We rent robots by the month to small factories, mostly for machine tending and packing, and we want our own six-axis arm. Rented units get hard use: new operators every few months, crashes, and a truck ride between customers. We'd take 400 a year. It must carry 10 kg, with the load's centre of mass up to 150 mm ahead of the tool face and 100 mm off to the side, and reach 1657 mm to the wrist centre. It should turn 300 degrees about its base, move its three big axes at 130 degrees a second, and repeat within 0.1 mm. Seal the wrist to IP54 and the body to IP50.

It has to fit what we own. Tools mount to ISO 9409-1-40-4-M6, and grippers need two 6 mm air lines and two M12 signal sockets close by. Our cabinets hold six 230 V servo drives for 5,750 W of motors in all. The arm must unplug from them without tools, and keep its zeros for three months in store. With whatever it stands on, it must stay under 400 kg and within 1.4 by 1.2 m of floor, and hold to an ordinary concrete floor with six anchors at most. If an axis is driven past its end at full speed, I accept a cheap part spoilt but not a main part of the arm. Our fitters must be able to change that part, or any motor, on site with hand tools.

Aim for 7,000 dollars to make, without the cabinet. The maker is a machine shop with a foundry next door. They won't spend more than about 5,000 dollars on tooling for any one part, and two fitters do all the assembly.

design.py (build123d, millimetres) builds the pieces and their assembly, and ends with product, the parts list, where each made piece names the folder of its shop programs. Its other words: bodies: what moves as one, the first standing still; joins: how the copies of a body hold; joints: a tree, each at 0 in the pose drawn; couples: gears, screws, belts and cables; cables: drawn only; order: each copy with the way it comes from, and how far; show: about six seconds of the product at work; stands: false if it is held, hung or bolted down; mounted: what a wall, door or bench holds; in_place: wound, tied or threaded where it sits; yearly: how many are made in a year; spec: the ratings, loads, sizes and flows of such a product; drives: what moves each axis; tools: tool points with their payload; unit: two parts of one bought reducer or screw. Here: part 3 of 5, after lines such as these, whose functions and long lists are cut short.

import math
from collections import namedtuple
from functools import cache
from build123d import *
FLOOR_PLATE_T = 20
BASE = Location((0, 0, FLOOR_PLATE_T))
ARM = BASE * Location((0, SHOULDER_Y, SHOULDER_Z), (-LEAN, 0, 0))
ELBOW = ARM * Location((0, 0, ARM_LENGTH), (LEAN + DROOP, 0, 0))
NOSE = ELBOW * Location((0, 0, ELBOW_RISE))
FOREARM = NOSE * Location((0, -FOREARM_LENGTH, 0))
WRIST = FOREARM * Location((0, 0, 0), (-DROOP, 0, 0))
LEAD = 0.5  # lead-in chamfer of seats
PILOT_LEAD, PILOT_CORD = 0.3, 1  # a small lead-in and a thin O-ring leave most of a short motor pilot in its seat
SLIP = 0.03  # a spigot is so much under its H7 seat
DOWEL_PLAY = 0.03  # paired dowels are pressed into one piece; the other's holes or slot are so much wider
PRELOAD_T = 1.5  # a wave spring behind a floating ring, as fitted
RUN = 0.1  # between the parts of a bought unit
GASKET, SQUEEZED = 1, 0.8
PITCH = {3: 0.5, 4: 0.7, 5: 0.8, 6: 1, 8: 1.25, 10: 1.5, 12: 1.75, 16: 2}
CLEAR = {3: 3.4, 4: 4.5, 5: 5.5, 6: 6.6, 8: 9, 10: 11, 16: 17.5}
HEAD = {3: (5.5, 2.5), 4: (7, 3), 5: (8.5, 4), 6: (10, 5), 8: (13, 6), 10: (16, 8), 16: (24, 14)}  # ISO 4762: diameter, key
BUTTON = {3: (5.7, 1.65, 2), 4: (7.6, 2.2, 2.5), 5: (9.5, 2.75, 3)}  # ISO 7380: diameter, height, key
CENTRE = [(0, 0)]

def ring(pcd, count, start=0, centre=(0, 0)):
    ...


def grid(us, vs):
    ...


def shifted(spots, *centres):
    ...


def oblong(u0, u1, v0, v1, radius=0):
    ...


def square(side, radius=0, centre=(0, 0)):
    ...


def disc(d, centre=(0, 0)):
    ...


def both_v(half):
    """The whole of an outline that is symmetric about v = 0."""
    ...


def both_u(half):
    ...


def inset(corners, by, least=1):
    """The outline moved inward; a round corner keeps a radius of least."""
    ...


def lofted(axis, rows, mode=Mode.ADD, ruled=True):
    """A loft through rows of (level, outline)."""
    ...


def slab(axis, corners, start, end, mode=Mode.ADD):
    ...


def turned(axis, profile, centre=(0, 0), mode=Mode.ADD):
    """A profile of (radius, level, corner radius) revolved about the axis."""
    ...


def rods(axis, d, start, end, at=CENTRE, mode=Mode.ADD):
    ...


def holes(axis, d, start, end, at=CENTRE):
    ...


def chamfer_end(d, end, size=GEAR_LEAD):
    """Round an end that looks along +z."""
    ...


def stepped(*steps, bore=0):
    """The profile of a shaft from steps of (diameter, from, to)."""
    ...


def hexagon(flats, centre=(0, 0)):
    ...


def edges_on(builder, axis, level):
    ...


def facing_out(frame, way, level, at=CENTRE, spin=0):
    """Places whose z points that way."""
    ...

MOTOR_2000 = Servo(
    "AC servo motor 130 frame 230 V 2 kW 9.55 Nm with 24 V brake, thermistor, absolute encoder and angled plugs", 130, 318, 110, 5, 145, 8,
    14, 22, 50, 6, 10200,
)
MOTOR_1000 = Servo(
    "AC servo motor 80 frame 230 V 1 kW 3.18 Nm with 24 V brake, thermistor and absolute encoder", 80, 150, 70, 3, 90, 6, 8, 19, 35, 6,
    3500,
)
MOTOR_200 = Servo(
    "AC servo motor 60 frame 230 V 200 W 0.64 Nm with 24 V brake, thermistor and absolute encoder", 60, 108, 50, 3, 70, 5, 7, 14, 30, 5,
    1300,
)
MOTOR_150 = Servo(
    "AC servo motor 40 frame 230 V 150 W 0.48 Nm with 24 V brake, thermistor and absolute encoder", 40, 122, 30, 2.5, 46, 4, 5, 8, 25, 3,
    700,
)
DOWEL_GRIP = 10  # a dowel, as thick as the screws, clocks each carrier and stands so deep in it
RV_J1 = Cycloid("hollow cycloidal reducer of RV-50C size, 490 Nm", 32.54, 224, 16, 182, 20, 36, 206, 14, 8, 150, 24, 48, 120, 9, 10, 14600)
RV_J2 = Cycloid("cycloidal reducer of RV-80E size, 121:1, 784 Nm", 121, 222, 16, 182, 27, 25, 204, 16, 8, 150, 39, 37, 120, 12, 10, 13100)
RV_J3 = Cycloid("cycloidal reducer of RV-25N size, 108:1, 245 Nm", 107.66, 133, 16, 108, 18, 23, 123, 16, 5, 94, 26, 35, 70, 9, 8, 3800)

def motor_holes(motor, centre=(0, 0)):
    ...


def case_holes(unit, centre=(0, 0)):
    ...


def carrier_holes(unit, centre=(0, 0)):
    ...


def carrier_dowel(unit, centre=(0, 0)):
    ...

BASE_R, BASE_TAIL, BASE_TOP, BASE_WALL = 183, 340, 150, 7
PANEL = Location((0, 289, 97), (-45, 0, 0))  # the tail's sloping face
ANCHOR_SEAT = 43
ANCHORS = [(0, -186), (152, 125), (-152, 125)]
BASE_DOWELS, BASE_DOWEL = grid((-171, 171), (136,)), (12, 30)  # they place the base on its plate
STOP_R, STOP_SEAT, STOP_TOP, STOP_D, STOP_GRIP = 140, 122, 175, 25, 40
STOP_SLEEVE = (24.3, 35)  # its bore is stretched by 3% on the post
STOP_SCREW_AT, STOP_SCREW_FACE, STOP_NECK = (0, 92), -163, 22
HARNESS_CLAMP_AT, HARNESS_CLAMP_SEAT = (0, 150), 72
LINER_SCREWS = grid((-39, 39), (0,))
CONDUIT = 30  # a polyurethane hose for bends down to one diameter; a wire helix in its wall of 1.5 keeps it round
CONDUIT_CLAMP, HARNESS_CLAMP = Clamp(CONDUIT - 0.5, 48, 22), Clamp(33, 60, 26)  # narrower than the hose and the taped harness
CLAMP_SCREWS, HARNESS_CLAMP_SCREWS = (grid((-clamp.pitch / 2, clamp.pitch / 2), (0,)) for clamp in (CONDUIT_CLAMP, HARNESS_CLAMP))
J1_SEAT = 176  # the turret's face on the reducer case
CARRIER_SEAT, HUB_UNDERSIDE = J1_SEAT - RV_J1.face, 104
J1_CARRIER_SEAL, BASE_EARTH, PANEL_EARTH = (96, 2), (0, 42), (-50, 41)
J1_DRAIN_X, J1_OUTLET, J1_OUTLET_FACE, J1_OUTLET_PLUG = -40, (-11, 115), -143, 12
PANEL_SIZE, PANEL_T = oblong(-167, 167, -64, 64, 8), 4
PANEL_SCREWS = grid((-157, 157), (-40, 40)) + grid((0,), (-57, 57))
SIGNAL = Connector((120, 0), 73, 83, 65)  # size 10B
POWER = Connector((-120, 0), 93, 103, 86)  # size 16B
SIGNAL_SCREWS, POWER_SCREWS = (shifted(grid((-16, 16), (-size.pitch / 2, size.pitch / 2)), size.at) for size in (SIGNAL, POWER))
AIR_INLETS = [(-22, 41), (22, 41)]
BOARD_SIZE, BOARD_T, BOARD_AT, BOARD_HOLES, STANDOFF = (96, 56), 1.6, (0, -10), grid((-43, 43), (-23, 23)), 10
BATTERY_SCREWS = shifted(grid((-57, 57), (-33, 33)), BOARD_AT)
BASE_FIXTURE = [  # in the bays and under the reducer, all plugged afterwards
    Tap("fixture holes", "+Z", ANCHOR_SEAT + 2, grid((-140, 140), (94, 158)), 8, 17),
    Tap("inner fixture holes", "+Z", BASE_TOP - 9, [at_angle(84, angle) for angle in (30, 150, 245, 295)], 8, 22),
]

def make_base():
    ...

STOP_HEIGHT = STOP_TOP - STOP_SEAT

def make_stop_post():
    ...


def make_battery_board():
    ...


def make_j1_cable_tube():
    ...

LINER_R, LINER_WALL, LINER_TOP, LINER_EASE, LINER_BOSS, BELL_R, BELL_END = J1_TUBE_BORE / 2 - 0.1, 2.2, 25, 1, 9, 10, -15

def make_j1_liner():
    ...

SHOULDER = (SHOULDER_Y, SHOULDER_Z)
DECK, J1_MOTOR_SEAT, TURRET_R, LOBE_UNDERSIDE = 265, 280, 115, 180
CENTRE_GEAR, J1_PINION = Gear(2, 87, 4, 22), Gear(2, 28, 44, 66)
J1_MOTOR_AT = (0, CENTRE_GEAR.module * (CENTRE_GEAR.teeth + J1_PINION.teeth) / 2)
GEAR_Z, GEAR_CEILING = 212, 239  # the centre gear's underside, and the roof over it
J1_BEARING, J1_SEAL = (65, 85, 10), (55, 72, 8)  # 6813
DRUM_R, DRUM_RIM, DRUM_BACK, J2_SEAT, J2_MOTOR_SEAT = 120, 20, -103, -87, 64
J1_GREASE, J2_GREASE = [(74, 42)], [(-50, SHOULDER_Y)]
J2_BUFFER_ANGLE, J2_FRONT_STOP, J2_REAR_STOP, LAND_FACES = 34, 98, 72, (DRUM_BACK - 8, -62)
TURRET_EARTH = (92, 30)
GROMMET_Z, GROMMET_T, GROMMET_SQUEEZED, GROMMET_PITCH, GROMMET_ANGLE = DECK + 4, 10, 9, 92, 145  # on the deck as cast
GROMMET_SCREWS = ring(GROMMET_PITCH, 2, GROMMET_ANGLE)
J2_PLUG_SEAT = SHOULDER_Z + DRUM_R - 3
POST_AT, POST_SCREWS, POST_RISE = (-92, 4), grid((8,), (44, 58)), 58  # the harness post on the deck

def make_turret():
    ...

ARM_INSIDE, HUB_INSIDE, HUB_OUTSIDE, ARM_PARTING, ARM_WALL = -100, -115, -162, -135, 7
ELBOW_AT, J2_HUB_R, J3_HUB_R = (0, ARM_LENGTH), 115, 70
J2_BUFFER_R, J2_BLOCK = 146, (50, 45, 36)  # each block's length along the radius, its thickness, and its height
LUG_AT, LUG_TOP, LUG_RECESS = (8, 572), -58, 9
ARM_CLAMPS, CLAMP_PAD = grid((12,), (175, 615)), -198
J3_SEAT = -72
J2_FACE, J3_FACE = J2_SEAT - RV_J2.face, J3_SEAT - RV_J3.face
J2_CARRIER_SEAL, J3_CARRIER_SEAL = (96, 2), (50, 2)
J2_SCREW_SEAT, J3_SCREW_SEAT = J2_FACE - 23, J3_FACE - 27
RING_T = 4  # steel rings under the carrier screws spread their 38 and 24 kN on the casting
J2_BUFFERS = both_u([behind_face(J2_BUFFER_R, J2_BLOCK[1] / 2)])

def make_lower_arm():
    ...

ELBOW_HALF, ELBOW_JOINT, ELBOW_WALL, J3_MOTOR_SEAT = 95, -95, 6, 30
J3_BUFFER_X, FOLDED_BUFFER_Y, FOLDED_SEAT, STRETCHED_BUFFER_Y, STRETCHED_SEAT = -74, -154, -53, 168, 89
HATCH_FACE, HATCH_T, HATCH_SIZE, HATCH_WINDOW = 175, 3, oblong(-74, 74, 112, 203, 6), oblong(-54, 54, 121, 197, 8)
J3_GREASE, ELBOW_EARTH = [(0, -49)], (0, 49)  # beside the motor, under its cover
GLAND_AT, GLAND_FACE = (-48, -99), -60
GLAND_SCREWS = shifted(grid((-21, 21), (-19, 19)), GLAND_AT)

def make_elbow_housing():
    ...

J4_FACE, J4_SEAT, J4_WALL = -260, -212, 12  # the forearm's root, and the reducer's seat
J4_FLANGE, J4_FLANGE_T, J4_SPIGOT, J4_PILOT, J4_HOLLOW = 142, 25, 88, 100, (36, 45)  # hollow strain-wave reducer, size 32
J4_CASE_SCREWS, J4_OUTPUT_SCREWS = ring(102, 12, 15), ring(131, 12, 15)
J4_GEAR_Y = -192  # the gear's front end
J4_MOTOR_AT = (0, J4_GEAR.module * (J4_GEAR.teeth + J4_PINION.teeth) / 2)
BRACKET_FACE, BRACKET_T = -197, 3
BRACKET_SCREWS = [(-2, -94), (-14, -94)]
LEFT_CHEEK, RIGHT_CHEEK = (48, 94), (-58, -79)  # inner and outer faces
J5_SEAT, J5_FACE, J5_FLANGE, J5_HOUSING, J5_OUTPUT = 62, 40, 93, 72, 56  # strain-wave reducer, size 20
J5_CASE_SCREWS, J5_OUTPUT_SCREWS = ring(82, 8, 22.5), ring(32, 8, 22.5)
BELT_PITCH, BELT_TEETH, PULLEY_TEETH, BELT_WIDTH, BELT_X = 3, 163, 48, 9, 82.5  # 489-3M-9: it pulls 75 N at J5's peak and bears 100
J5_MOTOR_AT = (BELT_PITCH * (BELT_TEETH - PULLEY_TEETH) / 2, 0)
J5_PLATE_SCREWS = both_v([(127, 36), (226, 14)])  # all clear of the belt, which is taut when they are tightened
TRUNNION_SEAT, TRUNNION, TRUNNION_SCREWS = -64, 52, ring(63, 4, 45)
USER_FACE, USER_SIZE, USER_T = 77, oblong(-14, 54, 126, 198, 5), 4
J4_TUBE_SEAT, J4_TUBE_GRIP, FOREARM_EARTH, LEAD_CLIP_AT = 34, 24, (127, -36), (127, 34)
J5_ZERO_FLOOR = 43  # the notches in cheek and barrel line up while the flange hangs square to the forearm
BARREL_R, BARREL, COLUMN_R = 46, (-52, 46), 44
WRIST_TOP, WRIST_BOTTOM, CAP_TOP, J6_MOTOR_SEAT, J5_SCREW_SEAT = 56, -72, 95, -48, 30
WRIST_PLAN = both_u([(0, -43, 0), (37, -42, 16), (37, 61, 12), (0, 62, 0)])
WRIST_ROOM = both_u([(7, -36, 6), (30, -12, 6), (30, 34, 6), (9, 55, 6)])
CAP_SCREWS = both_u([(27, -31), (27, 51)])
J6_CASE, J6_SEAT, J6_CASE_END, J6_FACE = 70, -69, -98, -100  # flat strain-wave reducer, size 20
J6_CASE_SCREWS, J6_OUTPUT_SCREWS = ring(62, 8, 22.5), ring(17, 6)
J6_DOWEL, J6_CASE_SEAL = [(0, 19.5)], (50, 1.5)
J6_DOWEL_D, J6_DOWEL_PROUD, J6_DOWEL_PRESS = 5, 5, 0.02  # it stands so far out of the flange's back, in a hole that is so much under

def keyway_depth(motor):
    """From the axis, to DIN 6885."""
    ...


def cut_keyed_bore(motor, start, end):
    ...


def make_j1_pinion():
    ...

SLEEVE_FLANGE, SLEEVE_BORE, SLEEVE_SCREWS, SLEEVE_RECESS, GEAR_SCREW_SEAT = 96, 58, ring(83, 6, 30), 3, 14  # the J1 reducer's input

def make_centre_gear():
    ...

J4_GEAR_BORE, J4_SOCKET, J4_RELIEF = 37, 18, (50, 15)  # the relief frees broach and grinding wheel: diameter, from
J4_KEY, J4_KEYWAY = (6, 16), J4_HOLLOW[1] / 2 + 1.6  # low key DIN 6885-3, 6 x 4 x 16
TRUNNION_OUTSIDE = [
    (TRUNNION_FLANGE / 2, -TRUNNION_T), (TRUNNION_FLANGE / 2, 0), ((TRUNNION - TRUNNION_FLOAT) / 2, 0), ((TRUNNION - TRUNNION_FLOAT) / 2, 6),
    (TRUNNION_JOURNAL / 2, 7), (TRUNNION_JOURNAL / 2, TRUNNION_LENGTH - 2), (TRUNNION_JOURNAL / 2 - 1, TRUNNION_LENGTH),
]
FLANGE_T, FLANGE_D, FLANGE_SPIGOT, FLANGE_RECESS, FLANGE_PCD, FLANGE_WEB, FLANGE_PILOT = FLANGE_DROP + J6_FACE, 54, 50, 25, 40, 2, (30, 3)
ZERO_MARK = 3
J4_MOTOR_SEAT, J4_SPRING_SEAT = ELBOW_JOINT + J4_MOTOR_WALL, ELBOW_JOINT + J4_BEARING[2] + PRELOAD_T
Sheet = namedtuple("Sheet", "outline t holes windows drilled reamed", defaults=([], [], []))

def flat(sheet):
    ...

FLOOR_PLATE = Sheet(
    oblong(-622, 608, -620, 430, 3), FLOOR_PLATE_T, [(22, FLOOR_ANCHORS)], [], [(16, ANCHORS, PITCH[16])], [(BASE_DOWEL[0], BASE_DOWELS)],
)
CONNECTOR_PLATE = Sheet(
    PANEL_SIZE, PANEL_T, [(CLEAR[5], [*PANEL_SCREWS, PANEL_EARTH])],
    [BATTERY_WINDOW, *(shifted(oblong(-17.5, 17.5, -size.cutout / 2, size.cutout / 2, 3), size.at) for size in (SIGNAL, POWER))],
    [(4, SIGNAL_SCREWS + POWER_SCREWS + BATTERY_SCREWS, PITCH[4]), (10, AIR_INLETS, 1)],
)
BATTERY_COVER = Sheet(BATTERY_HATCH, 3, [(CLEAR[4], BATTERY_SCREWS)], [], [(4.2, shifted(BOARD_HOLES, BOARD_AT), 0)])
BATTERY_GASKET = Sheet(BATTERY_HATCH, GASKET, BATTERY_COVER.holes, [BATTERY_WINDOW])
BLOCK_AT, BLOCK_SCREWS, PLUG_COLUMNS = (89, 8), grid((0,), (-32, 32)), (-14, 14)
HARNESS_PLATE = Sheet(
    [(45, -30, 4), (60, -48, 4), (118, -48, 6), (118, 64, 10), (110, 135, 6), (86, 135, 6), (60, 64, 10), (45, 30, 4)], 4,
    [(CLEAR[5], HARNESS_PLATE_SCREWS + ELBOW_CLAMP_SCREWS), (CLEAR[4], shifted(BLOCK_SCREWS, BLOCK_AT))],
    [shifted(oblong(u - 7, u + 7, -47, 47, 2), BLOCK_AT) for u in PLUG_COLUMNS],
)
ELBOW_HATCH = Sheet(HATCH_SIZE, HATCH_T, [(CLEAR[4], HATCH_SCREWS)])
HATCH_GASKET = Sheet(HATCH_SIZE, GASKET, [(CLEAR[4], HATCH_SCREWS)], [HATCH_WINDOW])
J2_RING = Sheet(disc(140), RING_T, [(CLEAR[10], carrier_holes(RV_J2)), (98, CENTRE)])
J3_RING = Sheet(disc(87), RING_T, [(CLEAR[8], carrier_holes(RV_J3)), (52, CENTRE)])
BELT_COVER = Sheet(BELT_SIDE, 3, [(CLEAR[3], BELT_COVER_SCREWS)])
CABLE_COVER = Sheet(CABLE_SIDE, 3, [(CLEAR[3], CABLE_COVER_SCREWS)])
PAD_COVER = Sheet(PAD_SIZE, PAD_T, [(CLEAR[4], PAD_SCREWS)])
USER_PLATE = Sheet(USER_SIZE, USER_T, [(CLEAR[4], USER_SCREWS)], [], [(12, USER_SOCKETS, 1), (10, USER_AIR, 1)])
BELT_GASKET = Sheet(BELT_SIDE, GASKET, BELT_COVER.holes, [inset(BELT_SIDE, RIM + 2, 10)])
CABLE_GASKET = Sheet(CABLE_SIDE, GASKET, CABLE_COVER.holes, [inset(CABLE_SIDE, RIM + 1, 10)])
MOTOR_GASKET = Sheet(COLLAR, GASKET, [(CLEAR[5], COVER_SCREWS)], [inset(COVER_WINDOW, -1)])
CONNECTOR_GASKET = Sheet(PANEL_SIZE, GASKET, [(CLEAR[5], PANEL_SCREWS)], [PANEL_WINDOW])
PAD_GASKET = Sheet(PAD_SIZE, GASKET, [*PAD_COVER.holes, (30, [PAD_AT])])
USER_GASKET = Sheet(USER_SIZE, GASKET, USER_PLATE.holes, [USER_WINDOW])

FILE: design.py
CAP_GASKET = Sheet(WRIST_PLAN, GASKET, [(CLEAR[4], CAP_SCREWS)], [WRIST_ROOM])


def split_flange(gap):
    """A flange with two ears, open on one side so that it goes on round the finished harness."""
    return both_u([(0, -42, 35), (62, 0, 8.5), (11, 35, 8), (gap / 2, 35, 0), (gap / 2, 12, 0)])


# The retainer squeezes the grommet, which closes J1's tube and grips the taped harness
GROMMET_HOLES = ring(GROMMET_PITCH, 2)
J1_GROMMET = Sheet(split_flange(1), GROMMET_T, [(7.5, GROMMET_HOLES), (HARNESS_CLAMP.bore, CENTRE)])
GROMMET_RETAINER = Sheet(split_flange(14), 4, [(CLEAR[5], GROMMET_HOLES), (HARNESS_CLAMP.bore + 8, CENTRE)])


def make_j1_grommet():
    return flat(J1_GROMMET)


def make_grommet_retainer():
    return flat(GROMMET_RETAINER)


def make_battery_cover():
    return flat(BATTERY_COVER)


def make_battery_gasket():
    return flat(BATTERY_GASKET)


def make_harness_plate():
    return flat(HARNESS_PLATE)


def make_elbow_hatch():
    return flat(ELBOW_HATCH)


def make_hatch_gasket():
    return flat(HATCH_GASKET)


def make_j2_screw_ring():
    return flat(J2_RING)


def make_j3_screw_ring():
    return flat(J3_RING)


def make_connector_gasket():
    return flat(CONNECTOR_GASKET)


def make_pad_gasket():
    return flat(PAD_GASKET)


def make_user_gasket():
    return flat(USER_GASKET)


def make_cap_gasket():
    return flat(CAP_GASKET)


def make_floor_plate():
    return flat(FLOOR_PLATE)


def make_connector_plate():
    return flat(CONNECTOR_PLATE)


def make_belt_cover():
    return flat(BELT_COVER)


def make_cable_cover():
    return flat(CABLE_COVER)


def make_pad_cover():
    return flat(PAD_COVER)


def make_user_plate():
    return flat(USER_PLATE)


def make_belt_gasket():
    return flat(BELT_GASKET)


def make_cable_gasket():
    return flat(CABLE_GASKET)


def make_motor_gasket():
    return flat(MOTOR_GASKET)


# An angle: a flat base, and a leg that is folded up at its -x edge, with an inner radius of one thickness.
# face: the x of the leg's outer face; span: the leg's y; leg holes: (diameter, places at y and z, pitch).
Angle = namedtuple("Angle", "base face span height leg_holes")


def angle_piece(angle):
    t, x = angle.base.t, angle.face
    with BuildPart() as piece:
        add(flat(angle.base))
        slab("y", [(x + 2 * t + 2, 0), (x, 0, 2 * t), (x, angle.height), (x + t, angle.height), (x + t, t, t), (x + 2 * t + 2, t)], *angle.span)
        for d, at, _ in angle.leg_holes:
            holes("x", d, x, x + t, at)
    return piece.part


# The conduit bracket's x and y are the gear case's x and -z; the harness post's x is the turret's y.
FITTING_AT, FITTING_THREAD, FITTING_L = (103, 31), 36, 16
BRACKET = Angle(
    Sheet(
        [(-80, 79), (-45, 79, 10), (-30, 84, 10), (8, 84, 6), (13, 115, 20), (-7, 168, 8), (-80, 168, 3)], BRACKET_T,
        [(CLEAR[5], [(x, -z) for x, z in BRACKET_SCREWS])],
    ),
    -88, (79, 127), 56, [(FITTING_THREAD + 0.5, [FITTING_AT], 0)],
)
HARNESS_POST = Angle(
    Sheet([(32, -20), (66, -20, 4), (66, 0, 4), (44, 12, 4), (32, 12)], 5, [(CLEAR[5], [(y, -x) for x, y in POST_SCREWS])]),
    CONDUIT_CLAMP.height, (-20, 12), POST_RISE + 32, [(5, [(0, POST_RISE + u) for u, _ in CLAMP_SCREWS], PITCH[5])],
)
BELT_SLACK, BELT_TAKE_UP = 4, 2  # how far the J5 motor slides: in, to pass the belt over the pulley's flange, and out
SLOTS = [oblong(y - BELT_TAKE_UP - 2.75, y + BELT_SLACK + 2.75, z - 2.75, z + 2.75, 2.75) for y, z in J5_PLATE_SCREWS]
TENSIONER_Z, TENSIONER_L = 16, 25
J5_PLATE = Angle(
    Sheet(
        both_v([(114, 45, 3), (142, 45, 10), (210, 34, 10), (239, 20, 6)]), 5, [(MOTOR_200.pilot + 0.3, [J5_MOTOR_AT])], SLOTS,
        [(5, motor_holes(MOTOR_200, J5_MOTOR_AT), PITCH[5])],
    ),
    104, (-9, 9), 30, [(4, [(0, TENSIONER_Z)], PITCH[4])],
)


def make_conduit_bracket():
    return angle_piece(BRACKET)


def make_harness_post():
    return angle_piece(HARNESS_POST)


def make_j5_motor_plate():
    return angle_piece(J5_PLATE)


# ---------------------------------------------------------------- servo motors: the flange's face on z = 0, the shaft toward +z, sockets toward +x
ENCODER_BOSS, TERMINAL_BOSS_AT = 28, (47, 0)  # on the large motor's rear cap, by its two sockets


def motor_joints(motor):
    """Where the stator ends, and where the brake ends."""
    return -round(0.58 * motor.length), -motor.length + (48 if motor is MOTOR_2000 else 24)


def motor_section(motor):
    half, notch = motor.side / 2 - (2 if motor is MOTOR_2000 else 0.5), motor.pcd / 8**0.5 - HEAD[motor.screw][0] / 2 - 1
    quarter = [(half, notch - 1, 1), (notch, notch, motor.screw * 0.6), (notch - 1, half, 1)]
    return both_v(quarter + [(-u, v, r) for u, v, r in quarter[::-1]])


def rotor_steps(motor):
    """Encoder disc, brake disc, magnets and collar."""
    stator, brake = motor_joints(motor)
    s, d = motor.side, motor.shaft
    return [
        (0.2 * s, brake - 14, brake - 11), (0.4 * d, brake - 11, brake + 8), (0.6 * s, brake + 8, brake + 12), (d, brake + 12, stator + 14),
        (0.5 * s, stator + 14, -22), (d + 4, -22, motor.pilot_h + 2),
    ]


def cut_room_for(steps):
    for d, start, end in steps:
        holes("z", d + 2 * RUN, start - RUN, end + RUN)


def socket_at(motor):
    """Where the power lead and the encoder lead leave their plugs."""
    brake = motor_joints(motor)[1]
    if motor is MOTOR_2000:
        return (138, 0, brake + 78), (56, 50, -motor.length + 14)
    return (motor.side / 2 + 5, 0, brake + 16), (motor.side / 2 + 8, 0, brake - 12)


@cache
def stator(motor):
    with BuildPart() as housing:
        slab("z", square(motor.side, 0.1 * motor.side), -motor.flange, 0)
        slab("z", motor_section(motor), motor_joints(motor)[0], -motor.flange)
        rods("z", motor.pilot - SLIP, 0, motor.pilot_h)
        chamfer_end(motor.pilot - SLIP, motor.pilot_h, PILOT_LEAD)
        holes("z", CLEAR[motor.screw], -motor.flange, 0, motor_holes(motor))
        cut_room_for(rotor_steps(motor))
    return housing.part


@cache
def brake(motor):
    start, end = motor_joints(motor)
    with BuildPart() as housing:
        slab("z", motor_section(motor), end, start)
        if motor is not MOTOR_2000:
            slab("z", oblong(motor.side / 2 - 2, motor.side / 2 + 10, -6, 6, 1.5), end + 2, end + 16)
        cut_room_for(rotor_steps(motor))
    return housing.part


@cache
def encoder(motor):
    end, back = motor_joints(motor)[1], -motor.length
    with BuildPart() as housing:
        if motor is MOTOR_2000:
            turned("z", [(0, end), (61, end), (59, end - 8, 4), (24, end - 18, 6), (20, back, 3), (0, back)])
            turned("z", [(0, end), (16, end), (15, end - 22, 4), (0, end - 22)], TERMINAL_BOSS_AT)
            rods("x", 17, 0, ENCODER_BOSS, [(0, socket_at(motor)[1][2])])
        else:
            rods("z", 0.72 * motor.side, back, end)
            slab("z", oblong(0, motor.side / 2 + 8, -5, 5, 1.5), end - 19, end - 5)
        cut_room_for(rotor_steps(motor))
    return housing.part


@cache
def rotor(motor, end_screw=0):
    with BuildPart() as shaft:
        turned("z", stepped(*rotor_steps(motor), (motor.shaft, motor.pilot_h + 2, motor.shaft_l)))
        chamfer_end(motor.shaft, motor.shaft_l, LEAD)
        slab("z", oblong(0, keyway_depth(motor) - 0.3, -motor.key / 2, motor.key / 2), motor.pilot_h + 5, motor.shaft_l - 2)
        if end_screw:
            holes("z", end_screw, motor.shaft_l - 2.6 * end_screw, motor.shaft_l)
    return shaft.part


@cache
def power_plug():
    """The angled M23 socket of the large motor, with its keyed plug: three phases, earth, and two poles for the brake."""
    x, _, end = socket_at(MOTOR_2000)[0]
    z = end - 62
    with BuildPart() as plug:
        slab("x", square(30, 4, (0, z)), MOTOR_2000.side / 2 - 2, MOTOR_2000.side / 2 + 3)
        rods("x", 24, MOTOR_2000.side / 2 + 3, x, [(0, z)])
        turned(
            "z",
            [(0, z - 15), (14, z - 15, 5), (14, z + 22), (13, z + 22), (13, z + 26), (14.5, z + 26), (14.5, end - 8), (10, end), (0, end)],
            (x, 0),
        )
    return plug.part


@cache
def encoder_plug():
    """The angled M17 socket, with its keyed plug: six poles for the encoder and its battery, and two for the thermistor."""
    x, end, z = socket_at(MOTOR_2000)[1]
    with BuildPart() as plug:
        rods("x", 15, ENCODER_BOSS, x, [(0, z)])
        turned("y", [(0, -10), (9, -10, 4), (9, 16), (10.5, 16), (10.5, end - 6), (7, end), (0, end)], (x, z))
    return plug.part


# ---------------------------------------------------------------- reducers: the case's seat on z = 0, the output toward +z
GREASE_WAY = 20  # through the middle of a solid carrier
DRAW_BOLT, INPUT_END = 6, 5  # the input gears of J2 and J3 are bolted to their motors' shafts, and go in with them


def carrier_steps(unit):
    return [
        (unit.carrier - SLIP, -unit.back, 6 - unit.spigot_l), (unit.spigot - 12, 6 - unit.spigot_l, unit.flange_t - 2),
        (unit.carrier - SLIP, unit.flange_t - 2, unit.face),
    ]


def input_steps(unit):
    """The input gear's shaft, which ends in a keyed sleeve for the motor, or at J1 in a flange for the centre gear."""
    if unit is RV_J1:
        top = J1_SEAT - GEAR_Z - SLEEVE_RECESS
        return [(SLEEVE_FLANGE - SLIP, top, top + 12), (74, top + 12, -10), (82, -10, 0), (74, 0, 10)]
    motor, gap = (MOTOR_2000, J2_MOTOR_SEAT - J2_SEAT) if unit is RV_J2 else (MOTOR_1000, J3_MOTOR_SEAT - J3_SEAT)
    start, end = motor.pilot_h + 2 - gap, motor.shaft_l + 12 - gap
    return [(motor.shaft + 16, start, end), (motor.shaft + 2, end, -5), (motor.shaft + 10, -5, INPUT_END)]


def carrier_thread(unit):
    return 2 * unit.out_screw


def cycloid_case(unit):
    with BuildPart() as case:
        turned(
            "z",
            stepped((unit.spigot - SLIP, -unit.spigot_l, 0), (unit.flange, 0, unit.flange_t), (unit.spigot - SLIP, unit.flange_t, unit.nose_l)),
        )
        holes("z", CLEAR[unit.screw], 0, unit.flange_t, case_holes(unit))
        cut_room_for(carrier_steps(unit))
    return case.part


def cycloid_carrier(unit):
    with BuildPart() as carrier:
        turned("z", stepped(*carrier_steps(unit), bore=SLEEVE_BORE if unit is RV_J1 else GREASE_WAY))
        holes("z", unit.out_screw, unit.face - carrier_thread(unit), unit.face, carrier_holes(unit))
        holes("z", unit.out_screw, unit.face - DOWEL_GRIP - 1, unit.face, carrier_dowel(unit))
        cut_room_for(input_steps(unit))
        if unit is not RV_J1:
            holes("z", input_steps(unit)[-1][0] + 2 * RUN, -unit.back, 0)
    return carrier.part


def cycloid_input(unit, motor=None):
    steps = input_steps(unit)
    with BuildPart() as shaft:
        turned("z", stepped(*steps, bore=0 if motor else SLEEVE_BORE))
        if motor:
            cut_keyed_bore(motor, steps[0][1], steps[0][2] - 10)
            holes("z", DRAW_BOLT + 1, steps[0][1], INPUT_END)
            chamfer_end(steps[-1][0], INPUT_END)
        else:
            holes("z", 5, *steps[0][1:], SLEEVE_SCREWS)
    return shaft.part


# Strain-wave reducers: the case holds the circular spline, the output the flexspline and its crossed roller bearing; the input is the wave generator.
J4_LENGTH = J4_SEAT - J4_FACE
J4_CASE_STEPS = [(J4_SPIGOT - SLIP, -J4_WALL, 0), (120, 0, J4_LENGTH - J4_FLANGE_T - 1), (104, J4_LENGTH - J4_FLANGE_T - 1, 30), (112, 30, 40)]
J4_INPUT_STEPS = [(J4_HOLLOW[1] - SLIP, J4_SEAT - J4_GEAR_Y - J4_SOCKET, 3), (80, 3, 16), (J4_HOLLOW[1], 16, 40)]
J5_OUTPUT_STEPS = [(J5_OUTPUT, 3.5, 6), (62, 6, 12), (J5_OUTPUT - SLIP, 12, J5_SEAT - J5_FACE)]
J5_INPUT_STEPS = [(MOTOR_200.shaft, -30, -14), (18, -14, -6), (46, -6, 3)]
J6_LENGTH = J6_SEAT - J6_FACE
J6_OUTPUT_STEPS = [(48, 10.5, 17), (54, 17, 25), (48, 25, J6_LENGTH - RUN)]
J6_INPUT_STEPS = [(16, J6_SEAT - J6_MOTOR_SEAT + MOTOR_150.pilot_h + 2, 2), (44, 2, 10)]
J6_SCREW_SEAT = 7  # the wave generator is screwed to the motor's shaft before the reducer goes over it


def j4_case():
    with BuildPart() as case:
        turned("z", stepped(*J4_CASE_STEPS))
        holes("z", 5, 0, 13, J4_CASE_SCREWS)
        cut_room_for(J4_INPUT_STEPS)
    return case.part


def j4_output():
    with BuildPart() as output:
        turned("z", stepped((J4_FLANGE, J4_LENGTH - J4_FLANGE_T, J4_LENGTH), (J4_PILOT - SLIP, J4_LENGTH, J4_LENGTH + 5), bore=J4_HOLLOW[0]))
        holes("z", CLEAR[5], 0, J4_LENGTH, J4_OUTPUT_SCREWS)
        cut_room_for(J4_CASE_STEPS)
    return output.part


def j4_input():
    (d, end, _), (width, length) = J4_INPUT_STEPS[0], J4_KEY
    with BuildPart() as shaft:
        turned("z", [(J4_HOLLOW[0] / 2, end), (d / 2 - LEAD, end), (d / 2, end + LEAD), *stepped(*J4_INPUT_STEPS, bore=J4_HOLLOW[0])[2:]])
        slab("y", oblong(-width / 2, width / 2, end + 2, end + 2 + length, width / 2), d / 2 - 1, J4_KEYWAY - RUN)
    return shaft.part


def j5_case():
    with BuildPart() as case:
        turned("z", stepped((60, -13, -8), (J5_FLANGE, -8, 0), (J5_HOUSING - SLIP, 0, 14.5)))
        holes("z", CLEAR[4], -8, 0, J5_CASE_SCREWS)
        cut_room_for(J5_OUTPUT_STEPS + J5_INPUT_STEPS)
    return case.part


def j5_output():
    with BuildPart() as output:
        turned("z", stepped(*J5_OUTPUT_STEPS))
        holes("z", 5, J5_SEAT - J5_FACE - 12, J5_SEAT - J5_FACE, J5_OUTPUT_SCREWS)
    return output.part


def j5_input():
    with BuildPart() as shaft:
        turned("z", stepped(*J5_INPUT_STEPS))
        slab("z", oblong(0, keyway_depth(MOTOR_200) - 0.3, -MOTOR_200.key / 2, MOTOR_200.key / 2), -28, -16)
    return shaft.part


def j6_case():
    with BuildPart() as case:
        rods("z", J6_CASE - SLIP, 0, J6_SEAT - J6_CASE_END)
        holes("z", CLEAR[3], 0, J6_LENGTH, J6_CASE_SCREWS)
        cut_room_for([*J6_OUTPUT_STEPS, (J6_INPUT_STEPS[1][0], 0, J6_INPUT_STEPS[1][2])])
        holes("y", ZERO_MARK, J6_CASE / 2 - 1.5, J6_CASE / 2, [(0, 20)])
    return case.part


def j6_output():
    with BuildPart() as output:
        turned("z", stepped(*J6_OUTPUT_STEPS))
        holes("z", FLANGE_PILOT[0], J6_LENGTH - FLANGE_PILOT[1], J6_LENGTH)
        holes("z", J6_DOWEL_D + DOWEL_PLAY, J6_LENGTH - J6_DOWEL_PROUD - 1, J6_LENGTH, J6_DOWEL)
        holes("z", 4, J6_LENGTH - 13, J6_LENGTH, J6_OUTPUT_SCREWS)
    return output.part


def j6_input():
    with BuildPart() as cam:
        turned("z", stepped(*J6_INPUT_STEPS))
        cut_keyed_bore(MOTOR_150, J6_INPUT_STEPS[0][1], 5)
        holes("z", CLEAR[3], 0, J6_SCREW_SEAT)
        holes("z", HEAD[3][0] + 1, J6_SCREW_SEAT, J6_INPUT_STEPS[1][2])
    return cam.part


# ---------------------------------------------------------------- other bought parts
PULLEY_R, PULLEY_LENGTH, PULLEY_GRUB_Z = BELT_PITCH * PULLEY_TEETH / (2 * math.pi) - 0.38, 13, 6.5  # HTD 3M
PULLEY_X = J5_SEAT - J5_INPUT_STEPS[0][2]


@cache
def pulley():
    with BuildPart() as wheel:
        rods("z", 2 * PULLEY_R, 1, PULLEY_LENGTH - 1)
        holes("z", 1.9, 1, PULLEY_LENGTH - 1, ring(2 * PULLEY_R - 0.5, PULLEY_TEETH))
        for start in (0, PULLEY_LENGTH - 1):
            rods("z", 50, start, start + 1)
        cut_keyed_bore(MOTOR_200, 0, PULLEY_LENGTH)
        holes("x", 4, -PULLEY_R - 1, 0, [(0, PULLEY_GRUB_Z)])
    return wheel.part


def belt():
    loop = lambda r: oblong(-r, J5_MOTOR_AT[0] + r, -r, r, r)
    with BuildPart() as band:
        slab("z", loop(PULLEY_R + 1.25), -BELT_WIDTH / 2, BELT_WIDTH / 2)
        slab("z", loop(PULLEY_R), -BELT_WIDTH / 2, BELT_WIDTH / 2, Mode.SUBTRACT)
        rods("z", 1.8, -BELT_WIDTH / 2, BELT_WIDTH / 2, grid(range(9, int(J5_MOTOR_AT[0]) - 6, BELT_PITCH), (0.25 - PULLEY_R, PULLEY_R - 0.25)))
    return band.part


def race_steps(size):
    bore, outside, width = size
    wall = (outside - bore) / 2
    return [(bore + 0.56 * wall, 0, 0.25 * width), (bore + 1.4 * wall, 0.25 * width, 0.75 * width), (bore + 0.56 * wall, 0.75 * width, width)]


def inner_ring(size):
    with BuildPart() as race:
        turned("z", stepped(*race_steps(size), bore=size[0]))
    return race.part


def outer_ring(size):
    with BuildPart() as race:
        rods("z", size[1], 0, size[2])
        cut_room_for(race_steps(size))
    return race.part


def lip_seal(size):
    shaft, r, width = size[0] / 2, size[1] / 2, size[2]
    with BuildPart() as seal:
        turned(
            "z",
            [
                (r, 0), (r, width), (r - 1.5, width), (r - 1.5, 1.5), (shaft + 2.5, 1.5), (shaft + 1.4, width - 1),
                (shaft - 0.35, width - 2), (shaft + 1, 0),
            ],
        )
    return seal.part


def v_ring():
    """The black ring between wrist body and right cheek; J5's zero key passes over its rim."""
    r, rim, gap = TRUNNION_OUTSIDE[4][0], J5_ZERO_FLOOR - 1, BARREL[0] - RIGHT_CHEEK[0]
    with BuildPart() as seal:
        turned("z", [(r + 9, 0), (rim, 0), (rim, gap - 0.6), (r + 9, gap - 0.6)])
    return seal.part


def o_ring(bore, cord):
    with BuildPart() as seal:
        Torus((bore + cord) / 2, cord / 2)
    return seal.part


@cache
def screw(m, length):
    d, key = HEAD[m]
    with BuildPart() as bolt:
        turned(
            "z",
            [(0, -length), (0.38 * m, -length), (m / 2, 0.12 * m - length), (m / 2, 0), (d / 2, 0), (d / 2, 0.9 * m), (d / 2 - 0.1 * m, m), (0, m)],
        )
        slab("z", hexagon(key), 0.45 * m, m, Mode.SUBTRACT)
    return bolt.part


@cache
def hex_bolt(m, length):
    flats, high = 1.5 * m, 0.625 * m
    with BuildPart() as bolt:
        slab("z", hexagon(flats), 0, high)
        turned("z", [(0, 0), (flats / 2, 0), (0.6 * flats, 0.2 * high), (0.6 * flats, 0.8 * high), (flats / 2, high), (0, high)], mode=Mode.INTERSECT)
        turned("z", [(0, -length), (m / 2 - 0.6, -length), (m / 2, 0.6 - length), (m / 2, 0), (0, 0)])
    return bolt.part


@cache
def button_screw(m, length):
    d, high, key = BUTTON[m]
    with BuildPart() as bolt:
        turned(
            "z",
            [
                (0, -length), (0.38 * m, -length), (m / 2, 0.12 * m - length), (m / 2, 0), (d / 2, 0), (d / 2, 0.2 * high),
                (0.38 * d, 0.75 * high), (0.7 * key, high), (0, high),
            ],
        )
        slab("z", hexagon(key), 0.35 * high, high, Mode.SUBTRACT)
    return bolt.part


@cache
def set_screw(m, length):
    with BuildPart() as grub:
        rods("z", m, -length, 0)
        slab("z", hexagon(m / 2), -0.39 * length, 0, Mode.SUBTRACT)
    return grub.part


@cache
def washer(bore, outside, t):
    with BuildPart() as plate:
        turned("z", stepped((outside, 0, t), bore=bore))
    return plate.part


def nut(m, flats, t):
    with BuildPart() as body:
        slab("z", hexagon(flats), 0, t)
        holes("z", m, 0, t)
    return body.part


@cache
def dowel(d, length):
    with BuildPart() as pin:
        rods("z", d, 0, length)
        chamfer(pin.edges().filter_by(GeomType.CIRCLE), 0.1 * d)
    return pin.part


# Both kinds of buffer are only pressed, against cast metal; their screws just keep them in place.
Buffer = namedtuple("Buffer", "outline high screw web length")
J2_STOP = Buffer(oblong(-J2_BLOCK[0] / 2, J2_BLOCK[0] / 2, -J2_BLOCK[1] / 2, J2_BLOCK[1] / 2, 4), J2_BLOCK[2], 6, 14, 25)
J3_STOP = Buffer(disc(40), 25, 6, 4, 12)


def buffer(size):
    with BuildPart() as pad:
        slab("z", size.outline, 0, size.high)
        fillet(edges_on(pad, "z", size.high), 2)
        holes("z", CLEAR[size.screw], 0, size.web)
        holes("z", HEAD[size.screw][0] + 1, size.web, size.high)
    return pad.part


CLAMP_FOOT = 7


@cache
def cable_clamp(size):
    """It opens on a hinge; what it holds runs along y."""
    half = size.bore / 2 + 3
    with BuildPart() as clamp:
        slab("z", oblong(-size.pitch / 2 - 7, size.pitch / 2 + 7, -10, 10, 5), 0, CLAMP_FOOT)
        slab("y", oblong(-half, half, 1, size.height + half, half - 0.5), -9, 9)
        holes("y", size.bore, -10, 10, [(0, size.height)])
        holes("z", size.hole, 0, CLAMP_FOOT, grid((-size.pitch / 2, size.pitch / 2), (0,)))
    return clamp.part


CLIP_BORE, CLIP_OFFSET, CLIP_FOOT = 9, 12.5, 2


def lead_clip():
    """A P-clip; the leads run along x."""
    with BuildPart() as clip:
        slab("z", oblong(-5, 5, -5, CLIP_OFFSET), 0, CLIP_FOOT)
        rods("x", CLIP_BORE + 3, -5, 5, [(CLIP_OFFSET, CLIP_BORE / 2 + 1.5)])
        holes("x", CLIP_BORE, -5, 5, [(CLIP_OFFSET, CLIP_BORE / 2 + 1.5)])
        holes("z", CLEAR[4], 0, CLIP_FOOT)
    return clip.part


TIE_Z = 15


def j6_tie():
    """Round the J6 motor and its two leads."""
    half = MOTOR_150.side / 2 - 0.5
    inside = both_u([(11.5, -half, 1), (half, -11.5, 1), (half, 11.5, 1), (11.5, half, 1), (4, half + 5.5, 2)])
    with BuildPart() as tie:
        slab("z", inset(inside, -1), 0, 3.6)
        slab("z", inside, 0, 3.6, Mode.SUBTRACT)
    return tie.part


# The harness from the base ends in the plug block, and each lead of the upper arm has a keyed plug there
BLOCK_T, BLOCK_END, PLUG_FRONT, TRUNK_END = 22, 48, 20, -58
TRUNK_ENTRIES = {"power trunk": -15, "encoder trunk": 0, "user trunk": 15}  # in its lower end
PLUG_ROWS = {
    40: ("J5 encoder", "forearm earth"), 24: ("J6 encoder", "user 2"), 8: ("J6 power", "user 1"), -8: ("J4 encoder", "J5 power"),
    -24: ("J3 power", "J4 power"), -40: ("J3 encoder",),
}
PLUGS = {name: (u, v) for v, row in PLUG_ROWS.items() for u, name in zip(PLUG_COLUMNS, row)}


def plug_block():
    with BuildPart() as block:
        slab("z", oblong(-23, 23, -BLOCK_END, BLOCK_END, 1), -BLOCK_T, 0)
        rods("y", 14, TRUNK_END, -BLOCK_END, grid(TRUNK_ENTRIES.values(), (-BLOCK_T / 2,)))
        for plug in PLUGS.values():
            slab("z", square(10, 1, plug), 0, PLUG_FRONT)
        holes("z", 4, -10, 0, BLOCK_SCREWS)
    return block.part

def conduit_fitting():
    with BuildPart() as fitting:
        turned("z", stepped((FITTING_THREAD, -10, 0), (38, 0, FITTING_L)))
        slab("z", hexagon(41), 0, 7)
        holes("z", CONDUIT + 1, -10, FITTING_L)
    return fitting.part


GLAND_T = 4


def elbow_gland():
    with BuildPart() as gland:
        slab("z", oblong(-27, 27, -25, 25, 5), 0, GLAND_T)
        turned("z", stepped((40, GLAND_T, 10), (36, 10, 13), (40, 13, 22), (35, 22, 26)))
        holes("z", CONDUIT + 1, 0, 26)
        holes("z", CLEAR[4], 0, GLAND_T, shifted(GLAND_SCREWS, (-GLAND_AT[0], -GLAND_AT[1])))
    return gland.part


HOUSING_T, HOUSING_TOP, HOOD_TOP, HOOD_GLAND_TOP, INSERT_DEPTH = 4, 29, 104, 140, 14


def connector_housing(size):
    half = size.length / 2
    lever = both_u([(half - 10, 8, 3), (half - 6, 42, 4), (half - 18, 42, 3), (half - 22, 20, 4)])
    with BuildPart() as housing:
        slab("z", oblong(-21.5, 21.5, -half - 10, half + 10, 4), 0, HOUSING_T)
        slab("z", oblong(-21.5, 21.5, -half, half, 5), HOUSING_T, HOUSING_TOP)
        slab("z", oblong(-17, 17, 0.5 - size.cutout / 2, size.cutout / 2 - 0.5, 3), -INSERT_DEPTH, 0)
        for x in (-24.5, 21.5):
            slab("x", lever, x, x + 3)
        holes("z", CLEAR[4], 0, HOUSING_T, grid((-16, 16), (-size.pitch / 2, size.pitch / 2)))
    return housing.part


def connector_hood(size):
    half = size.length / 2
    with BuildPart() as hood:
        lofted(
            "z",
            [
                (HOUSING_TOP, oblong(-21.4, 21.4, -half, half, 5)), (HOOD_TOP - 10, oblong(-21, 21, 1.5 - half, half - 1.5, 5)),
                (HOOD_TOP, oblong(-20, 20, -22, 30, 5)),
            ],
        )
    return hood.part


HOOD_GLAND_AT = (0, 8)


@cache
def hood_gland():
    with BuildPart() as gland:
        slab("z", hexagon(34), 0, 6)
        rods("z", 29, 6, 12)
        slab("z", hexagon(34), 12, 24)
        turned("z", [(0, 24), (16, 24), (13, HOOD_GLAND_TOP - HOOD_TOP, 3), (0, HOOD_GLAND_TOP - HOOD_TOP)])
    return gland.part


@cache
def air_union():
    with BuildPart() as union:
        turned("z", stepped((10, -14, 0), (12, 0, 18)))
        slab("z", hexagon(14), 0, 6)
        holes("z", 6, -14, 18)
    return union.part


@cache
def air_elbow():
    with BuildPart() as elbow:
        turned("z", stepped((10, -14, 0), (9, 0, 17)))
        slab("z", hexagon(12), 0, 4)
        rods("x", 11, -6, 13, [(0, 14)])
        holes("x", 6, 0, 13, [(0, 14)])
        holes("z", 6, -14, -2)
        holes("z", 4, -2, 14)
        holes("x", 4, -2, 1, [(0, 14)])
    return elbow.part


LUG_T, LUG_END, LOCK_WASHER_SIZE = 1, (16, 0, 3), (5.3, 10, 0.6)


@cache
def ring_lug():
    with BuildPart() as lug:
        rods("z", 10, 0, LUG_T)
        slab("z", oblong(0, 10, -2.5, 2.5), 0, LUG_T)
        rods("x", 5.5, 8, LUG_END[0], [LUG_END[1:]])
        holes("z", 5.3, 0, LUG_T)
    return lug.part


def signal_socket(*steps):
    with BuildPart() as socket:
        turned("z", stepped((12, -8, 0), *steps))
    return socket.part


def screws(frame, way, level, at, m, length, kind=screw):
    """Screws whose heads bear at that level and look that way."""
    return [place * kind(m, length) for place in facing_out(frame, way, level, at)]


def placed(part, frame, way, level, at=CENTRE, spin=0):
    return [place * part for place in facing_out(frame, way, level, at, spin)]


def one(frame, way, level, at=(0, 0), spin=0):
    return facing_out(frame, way, level, [at], spin)[0]


# ---------------------------------------------------------------- where the units sit
GASKET_SINK, ON_PILOT = (GASKET - SQUEEZED) / 2, Pos(0, 0, 0.75 * PILOT_CORD / 2)
PANEL_TOP = BASE * PANEL * Pos(0, 0, SQUEEZED + PANEL_T)
PANEL_LUG, BASE_LUG = one(PANEL_TOP, "-Z", -PANEL_T, PANEL_EARTH, 180), one(BASE, "-Z", HUB_UNDERSIDE, BASE_EARTH, 200)
TURRET_LUG, ELBOW_LUG, FOREARM_LUG = one(BASE, "+Z", DECK, TURRET_EARTH, 180), one(ELBOW, "+X", J3_MOTOR_SEAT, ELBOW_EARTH, 90), one(FOREARM, "-X", TRUNNION_SEAT, FOREARM_EARTH, 180)
ON_LUG, ON_WASHER = Pos(0, 0, LUG_T), Pos(0, 0, LUG_T + LOCK_WASHER_SIZE[2])
USER_TOP, CAP = USER_FACE + SQUEEZED + USER_T, WRIST * Pos(0, 0, SQUEEZED)
BATTERY_TOP = PANEL_TOP * Pos(0, 0, SQUEEZED + BATTERY_COVER.t)
BOARD = BATTERY_TOP * Pos(*BOARD_AT, -STANDOFF) * Rot(0, 180, 0)
BASE_CLAMP, GROMMET = one(BASE, "-Z", HARNESS_CLAMP_SEAT, HARNESS_CLAMP_AT), one(BASE, "+Z", GROMMET_Z, spin=GROMMET_ANGLE)
HATCH_TOP, BLOCK = HATCH_FACE + SQUEEZED + HATCH_T, one(ELBOW, "+X", J3_MOTOR_SEAT, BLOCK_AT)
J2_BUFFER_PLACES = [one(ARM, "+X", HUB_INSIDE, at, 90 + hand * J2_BUFFER_ANGLE) for at, hand in zip(J2_BUFFERS, (1, -1))]
J3_BUFFER_PLACES = [
    one(ELBOW, "-Z", seat, (J3_BUFFER_X, y)) for y, seat in ((STRETCHED_BUFFER_Y, STRETCHED_SEAT), (FOLDED_BUFFER_Y, FOLDED_SEAT))
]
J1_UNIT, J2_UNIT, J3_UNIT = one(BASE, "-Z", J1_SEAT, spin=180), one(BASE, "-X", J2_SEAT, SHOULDER, 180), one(ELBOW, "-X", J3_SEAT, spin=180)
J4_UNIT, J5_UNIT, J6_UNIT = one(NOSE, "-Y", J4_SEAT), one(FOREARM, "-X", J5_SEAT), one(WRIST, "-Z", J6_SEAT)
J1_MOTOR, J2_MOTOR, J3_MOTOR = one(BASE, "-Z", J1_MOTOR_SEAT, J1_MOTOR_AT), one(BASE, "-X", J2_MOTOR_SEAT, SHOULDER), one(ELBOW, "-X", J3_MOTOR_SEAT)
J4_MOTOR, J5_MOTOR = one(NOSE, "-Y", J4_MOTOR_SEAT, J4_MOTOR_AT), one(FOREARM, "+X", J5_SEAT, J5_MOTOR_AT)
J6_MOTOR = one(WRIST, "-Z", J6_MOTOR_SEAT, spin=-90)
J1_GEAR, J4_WHEEL = BASE * Location((0, 0, GEAR_Z), (0, 0, 90)), one(NOSE, "+Y", J4_GEAR_Y, spin=-90)
J1_ROTOR, J4_ROTOR = J1_MOTOR * Rot(0, 0, 180 / J1_PINION.teeth), J4_MOTOR * Rot(0, 0, 90)  # turned so that the teeth mesh
BRACKET_PLACE = one(NOSE, "+Y", BRACKET_FACE - BRACKET_T)
POST = BASE * Location((*POST_AT, DECK), (0, 0, 90))
POST_CLAMP = one(POST, "-X", CONDUIT_CLAMP.height, (0, POST_RISE), 90)
J5_PLATE_PLACE = one(FOREARM, "+X", J5_SEAT)
TOOL = one(WRIST, "-Z", J6_FACE)
PULLEYS = facing_out(FOREARM, "+X", PULLEY_X, [(0, 0), J5_MOTOR_AT])

if __name__ == "__main__":
    assembly = Compound(children=[
        Location() * make_floor_plate(),  # Floor plate-1
        *placed(dowel(*BASE_DOWEL), BASE, "+Z", 2 - FLOOR_PLATE_T, BASE_DOWELS),  # Base dowel
        BASE * make_base(),  # Base-1
        *placed(washer(17, 30, 3), BASE, "+Z", ANCHOR_SEAT, ANCHORS),  # Anchor washer
        *screws(BASE, "+Z", ANCHOR_SEAT + 3, ANCHORS, 16, 65, hex_bolt),  # Anchor bolt
        *screws(BASE, "+Z", ANCHOR_SEAT + 2, BASE_FIXTURE[0].at, 8, 10, set_screw) + screws(BASE, "+Z", BASE_TOP - 12, BASE_FIXTURE[1].at, 8, 10, set_screw),  # Base plug
        *screws(BASE, "-X", J1_OUTLET_FACE, [J1_OUTLET], J1_OUTLET_PLUG, 12, set_screw),  # J1 outlet plug
        BASE * Pos(0, -STOP_R, STOP_SEAT) * make_stop_post(),  # Stop post-1
        BASE * Pos(0, -STOP_R, STOP_SEAT) * washer(*STOP_SLEEVE, STOP_HEIGHT - 1),  # J1 buffer-1
        *screws(BASE, "-Y", -STOP_R - STOP_NECK / 2 - 10, [STOP_SCREW_AT], 8, 10, set_screw),  # Stop screw
        BASE * Pos(0, 0, HUB_UNDERSIDE) * make_j1_cable_tube(),  # J1 cable tube-1
        BASE * Pos(0, 0, HUB_UNDERSIDE) * make_j1_liner(),  # J1 liner-1
        *screws(BASE, "-Z", HUB_UNDERSIDE + BELL_END, LINER_SCREWS, 4, 25),  # J1 liner screw
        BASE_CLAMP * cable_clamp(HARNESS_CLAMP),  # Base clamp-1
        *screws(BASE_CLAMP, "+Z", CLAMP_FOOT, HARNESS_CLAMP_SCREWS, 5, 16),  # Base clamp screw
        BASE_LUG * ring_lug(),  # Base earth lug-1
        BASE_LUG * ON_LUG * washer(*LOCK_WASHER_SIZE),  # Base earth washer-1
        BASE_LUG * ON_WASHER * screw(5, 10),  # Base earth screw-1
        BASE * PANEL * Pos(0, 0, -GASKET_SINK) * make_connector_gasket(),  # Connector gasket-1
        PANEL_TOP * Pos(0, 0, -PANEL_T) * make_connector_plate(),  # Connector plate-1
        PANEL_TOP * Pos(*PANEL_EARTH, 0) * washer(*LOCK_WASHER_SIZE),  # Plate earth washer-1
        PANEL_TOP * Pos(*PANEL_EARTH, LOCK_WASHER_SIZE[2]) * screw(5, 12),  # Plate earth screw-1
        PANEL_LUG * ring_lug(),  # Plate earth lug-1
        PANEL_LUG * ON_LUG * nut(5, 8, 4.7),  # Plate earth nut-1
        *screws(PANEL_TOP, "+Z", 0, PANEL_SCREWS, 5, 12, button_screw),  # Connector plate screw
        PANEL_TOP * Pos(*SIGNAL.at) * connector_housing(SIGNAL),  # Connector housing-1
        PANEL_TOP * Pos(*SIGNAL.at) * connector_hood(SIGNAL),  # Connector hood-1
        PANEL_TOP * Pos(*SIGNAL.at) * Pos(*HOOD_GLAND_AT, HOOD_TOP) * hood_gland(),  # Hood gland-1
        PANEL_TOP * Pos(*POWER.at) * connector_housing(POWER),  # Power housing-1
        PANEL_TOP * Pos(*POWER.at) * connector_hood(POWER),  # Power hood-1
        PANEL_TOP * Pos(*POWER.at) * Pos(*HOOD_GLAND_AT, HOOD_TOP) * hood_gland(),  # Power gland-1
        *screws(PANEL_TOP, "+Z", HOUSING_T, SIGNAL_SCREWS + POWER_SCREWS, 4, 8),  # Connector screw
        *placed(air_union(), PANEL_TOP, "+Z", 0, AIR_INLETS),  # Air union
        PANEL_TOP * Pos(0, 0, -GASKET_SINK) * make_battery_gasket(),  # Battery gasket-1
        PANEL_TOP * Pos(0, 0, SQUEEZED) * make_battery_cover(),  # Battery cover-1
        *screws(BATTERY_TOP, "+Z", 0, BATTERY_SCREWS, 4, 8, button_screw),  # Battery cover screw
        *placed(washer(3, 4.2, STANDOFF), BATTERY_TOP, "-Z", 0, shifted(BOARD_HOLES, BOARD_AT)),  # Standoff
        BOARD * make_battery_board(),  # Battery board-1
        *screws(BOARD, "+Z", BOARD_T, BOARD_HOLES, 3, 6),  # Board screw
        # J1
        J1_UNIT * cycloid_carrier(RV_J1),  # J1 reducer carrier-1
        J1_UNIT * cycloid_case(RV_J1),  # J1 reducer case-1
        J1_UNIT * Rot(0, 0, 90) * cycloid_input(RV_J1),  # J1 reducer input-1
        *screws(BASE, "-Z", HUB_UNDERSIDE, carrier_holes(RV_J1), 10, 40),  # J1 carrier screw
        *placed(dowel(10, 2 * DOWEL_GRIP), BASE, "+Z", CARRIER_SEAT - DOWEL_GRIP, carrier_dowel(RV_J1)),  # J1 carrier dowel
        *screws(J1_UNIT, "+Z", RV_J1.flange_t, case_holes(RV_J1), 8, 30),  # J1 case screw
        J1_UNIT * Pos(0, 0, -0.75) * o_ring(RV_J1.spigot, 2),  # J1 case O-ring-1
        BASE * Pos(0, 0, CARRIER_SEAT - 0.75) * o_ring(*J1_CARRIER_SEAL),  # J1 carrier O-ring-1
        J1_GEAR * make_centre_gear(),  # Centre gear-1
        *screws(J1_GEAR, "+Z", GEAR_SCREW_SEAT, SLEEVE_SCREWS, 5, 20),  # Centre gear screw
        BASE * Pos(0, 0, GEAR_CEILING) * inner_ring(J1_BEARING),  # J1 bearing inner ring-1
        BASE * Pos(0, 0, GEAR_CEILING) * outer_ring(J1_BEARING),  # J1 bearing outer ring-1
        BASE * Pos(0, 0, GEAR_CEILING + J1_BEARING[2]) * washer(76, 84, PRELOAD_T),  # J1 bearing spring-1
        one(BASE, "-Z", GEAR_CEILING + J1_BEARING[2] + J1_SEAL[2] + 2) * lip_seal(J1_SEAL),  # J1 lip seal-1
        BASE * make_turret(),  # Turret-1
        TURRET_LUG * ring_lug(),  # Turret earth lug-1
        TURRET_LUG * ON_LUG * washer(*LOCK_WASHER_SIZE),  # Turret earth washer-1
        TURRET_LUG * ON_WASHER * screw(5, 10),  # Turret earth screw-1
        GROMMET * Pos(0, 0, (GROMMET_SQUEEZED - GROMMET_T) / 2) * make_j1_grommet(),  # J1 grommet-1
        GROMMET * Pos(0, 0, GROMMET_SQUEEZED) * make_grommet_retainer(),  # Grommet retainer-1
        *screws(BASE, "+Z", GROMMET_Z + GROMMET_SQUEEZED + GROMMET_RETAINER.t, GROMMET_SCREWS, 5, 25),  # Grommet screw
        J1_MOTOR * stator(MOTOR_2000),  # J1 motor stator-1
        J1_MOTOR * brake(MOTOR_2000),  # J1 motor brake-1
        J1_MOTOR * encoder(MOTOR_2000),  # J1 motor encoder-1
        J1_MOTOR * power_plug(),  # J1 power plug-1
        J1_MOTOR * encoder_plug(),  # J1 encoder plug-1
        J1_ROTOR * rotor(MOTOR_2000, 6),  # J1 motor rotor-1
        J1_ROTOR * make_j1_pinion(),  # J1 pinion-1
        J1_ROTOR * Pos(0, 0, J1_PINION.end) * washer(6.6, 30, 3),  # J1 pinion washer-1
        J1_ROTOR * Pos(0, 0, J1_PINION.end + 3) * screw(6, 30),  # J1 pinion screw-1
        J1_MOTOR * Pos(0, 0, 0.75) * o_ring(MOTOR_2000.pilot, 2),  # J1 motor O-ring-1
        *screws(J1_MOTOR, "-Z", -MOTOR_2000.flange, motor_holes(MOTOR_2000), 8, 30),  # J1 motor screw
        *screws(BASE, "+Z", DECK, J1_GREASE, 8, 10, set_screw) + screws(BASE, "+Z", J2_PLUG_SEAT, J2_GREASE, 8, 10, set_screw),  # Turret grease plug
        POST * make_harness_post(),  # Harness post-1
        *screws(BASE, "+Z", DECK + HARNESS_POST.base.t, shifted(POST_SCREWS, POST_AT), 5, 12),  # Harness post screw
        POST_CLAMP * cable_clamp(CONDUIT_CLAMP),  # Turret clamp-1
        *screws(POST_CLAMP, "+Z", CLAMP_FOOT, CLAMP_SCREWS, 5, 12),  # Turret clamp screw
        # J2
        J2_UNIT * cycloid_case(RV_J2),  # J2 reducer case-1
        one(ARM, "-X", J2_SEAT, spin=180) * cycloid_carrier(RV_J2),  # J2 reducer carrier-1
        J2_UNIT * Rot(0, 0, 180) * cycloid_input(RV_J2, MOTOR_2000),  # J2 reducer input-1
        *screws(J2_UNIT, "+Z", RV_J2.flange_t, case_holes(RV_J2), 8, 30),  # J2 case screw
        J2_UNIT * Pos(0, 0, -0.75) * o_ring(RV_J2.spigot, 2),  # J2 case O-ring-1
        J2_MOTOR * stator(MOTOR_2000),  # J2 motor stator-1
        J2_MOTOR * brake(MOTOR_2000),  # J2 motor brake-1
        J2_MOTOR * encoder(MOTOR_2000),  # J2 motor encoder-1
        J2_MOTOR * power_plug(),  # J2 power plug-1
        J2_MOTOR * encoder_plug(),  # J2 encoder plug-1
        J2_MOTOR * rotor(MOTOR_2000, DRAW_BOLT),  # J2 motor rotor-1
        J2_UNIT * Pos(0, 0, INPUT_END) * screw(DRAW_BOLT, 120),  # J2 draw bolt-1
        J2_MOTOR * Pos(0, 0, 0.75) * o_ring(MOTOR_2000.pilot, 2),  # J2 motor O-ring-1
        *screws(J2_MOTOR, "-Z", -MOTOR_2000.flange, motor_holes(MOTOR_2000), 8, 30),  # J2 motor screw
        ARM * make_lower_arm(),  # Lower arm-1
        one(ARM, "-X", J2_FACE - 0.75) * o_ring(*J2_CARRIER_SEAL),  # J2 carrier O-ring-1
        one(ARM, "-X", J3_FACE - 0.75, ELBOW_AT) * o_ring(*J3_CARRIER_SEAL),  # J3 carrier O-ring-1
        one(ARM, "-X", J2_SCREW_SEAT, spin=180) * make_j2_screw_ring(),  # J2 screw ring-1
        *screws(ARM, "-X", J2_SCREW_SEAT - RING_T, carrier_holes(RV_J2), 10, 45),  # J2 carrier screw
        *placed(dowel(10, 2 * DOWEL_GRIP), ARM, "+X", J2_FACE - DOWEL_GRIP, carrier_dowel(RV_J2)),  # J2 carrier dowel
        *[place * buffer(J2_STOP) for place in J2_BUFFER_PLACES],  # J2 buffer
        *screws(ARM, "+X", HUB_INSIDE + J2_STOP.web, J2_BUFFERS, J2_STOP.screw, J2_STOP.length),  # J2 buffer screw
        *screws(ARM, "+X", LUG_TOP - LUG_RECESS, [LUG_AT], 8, 10),  # Lug screw
        *screws(ARM, "-X", J2_SCREW_SEAT, CENTRE, 8, 10, set_screw) + screws(ARM, "-X", J3_SCREW_SEAT, [ELBOW_AT], 8, 10, set_screw),  # Arm grease plug
        *placed(cable_clamp(CONDUIT_CLAMP), ARM, "-X", CLAMP_PAD, ARM_CLAMPS),  # Arm clamp
        *screws(ARM, "-X", CLAMP_PAD - CLAMP_FOOT, shifted(CLAMP_SCREWS, *ARM_CLAMPS), 5, 16),  # Arm clamp screw
        # J3
        one(ARM, "-X", J3_SEAT, ELBOW_AT, 180) * cycloid_carrier(RV_J3),  # J3 reducer carrier-1
        J3_UNIT * cycloid_case(RV_J3),  # J3 reducer case-1
        J3_UNIT * Rot(0, 0, 180) * cycloid_input(RV_J3, MOTOR_1000),  # J3 reducer input-1
        one(ARM, "-X", J3_SCREW_SEAT, ELBOW_AT, 180) * make_j3_screw_ring(),  # J3 screw ring-1
        *screws(ARM, "-X", J3_SCREW_SEAT - RING_T, carrier_holes(RV_J3, ELBOW_AT), 8, 45),  # J3 carrier screw
        *placed(dowel(8, 2 * DOWEL_GRIP), ARM, "+X", J3_FACE - DOWEL_GRIP, carrier_dowel(RV_J3, ELBOW_AT)),  # J3 carrier dowel
        *[place * buffer(J3_STOP) for place in J3_BUFFER_PLACES],  # J3 buffer
        *[place * Pos(0, 0, J3_STOP.web) * screw(J3_STOP.screw, J3_STOP.length) for place in J3_BUFFER_PLACES],  # J3 buffer screw
        *screws(J3_UNIT, "+Z", RV_J3.flange_t, case_holes(RV_J3), 5, 25),  # J3 case screw
        J3_UNIT * Pos(0, 0, -0.56) * o_ring(RV_J3.spigot, 1.5),  # J3 case O-ring-1
        ELBOW * make_elbow_housing(),  # Elbow housing-1
        ELBOW_LUG * ring_lug(),  # Elbow earth lug-1
        ELBOW_LUG * ON_LUG * washer(*LOCK_WASHER_SIZE),  # Elbow earth washer-1
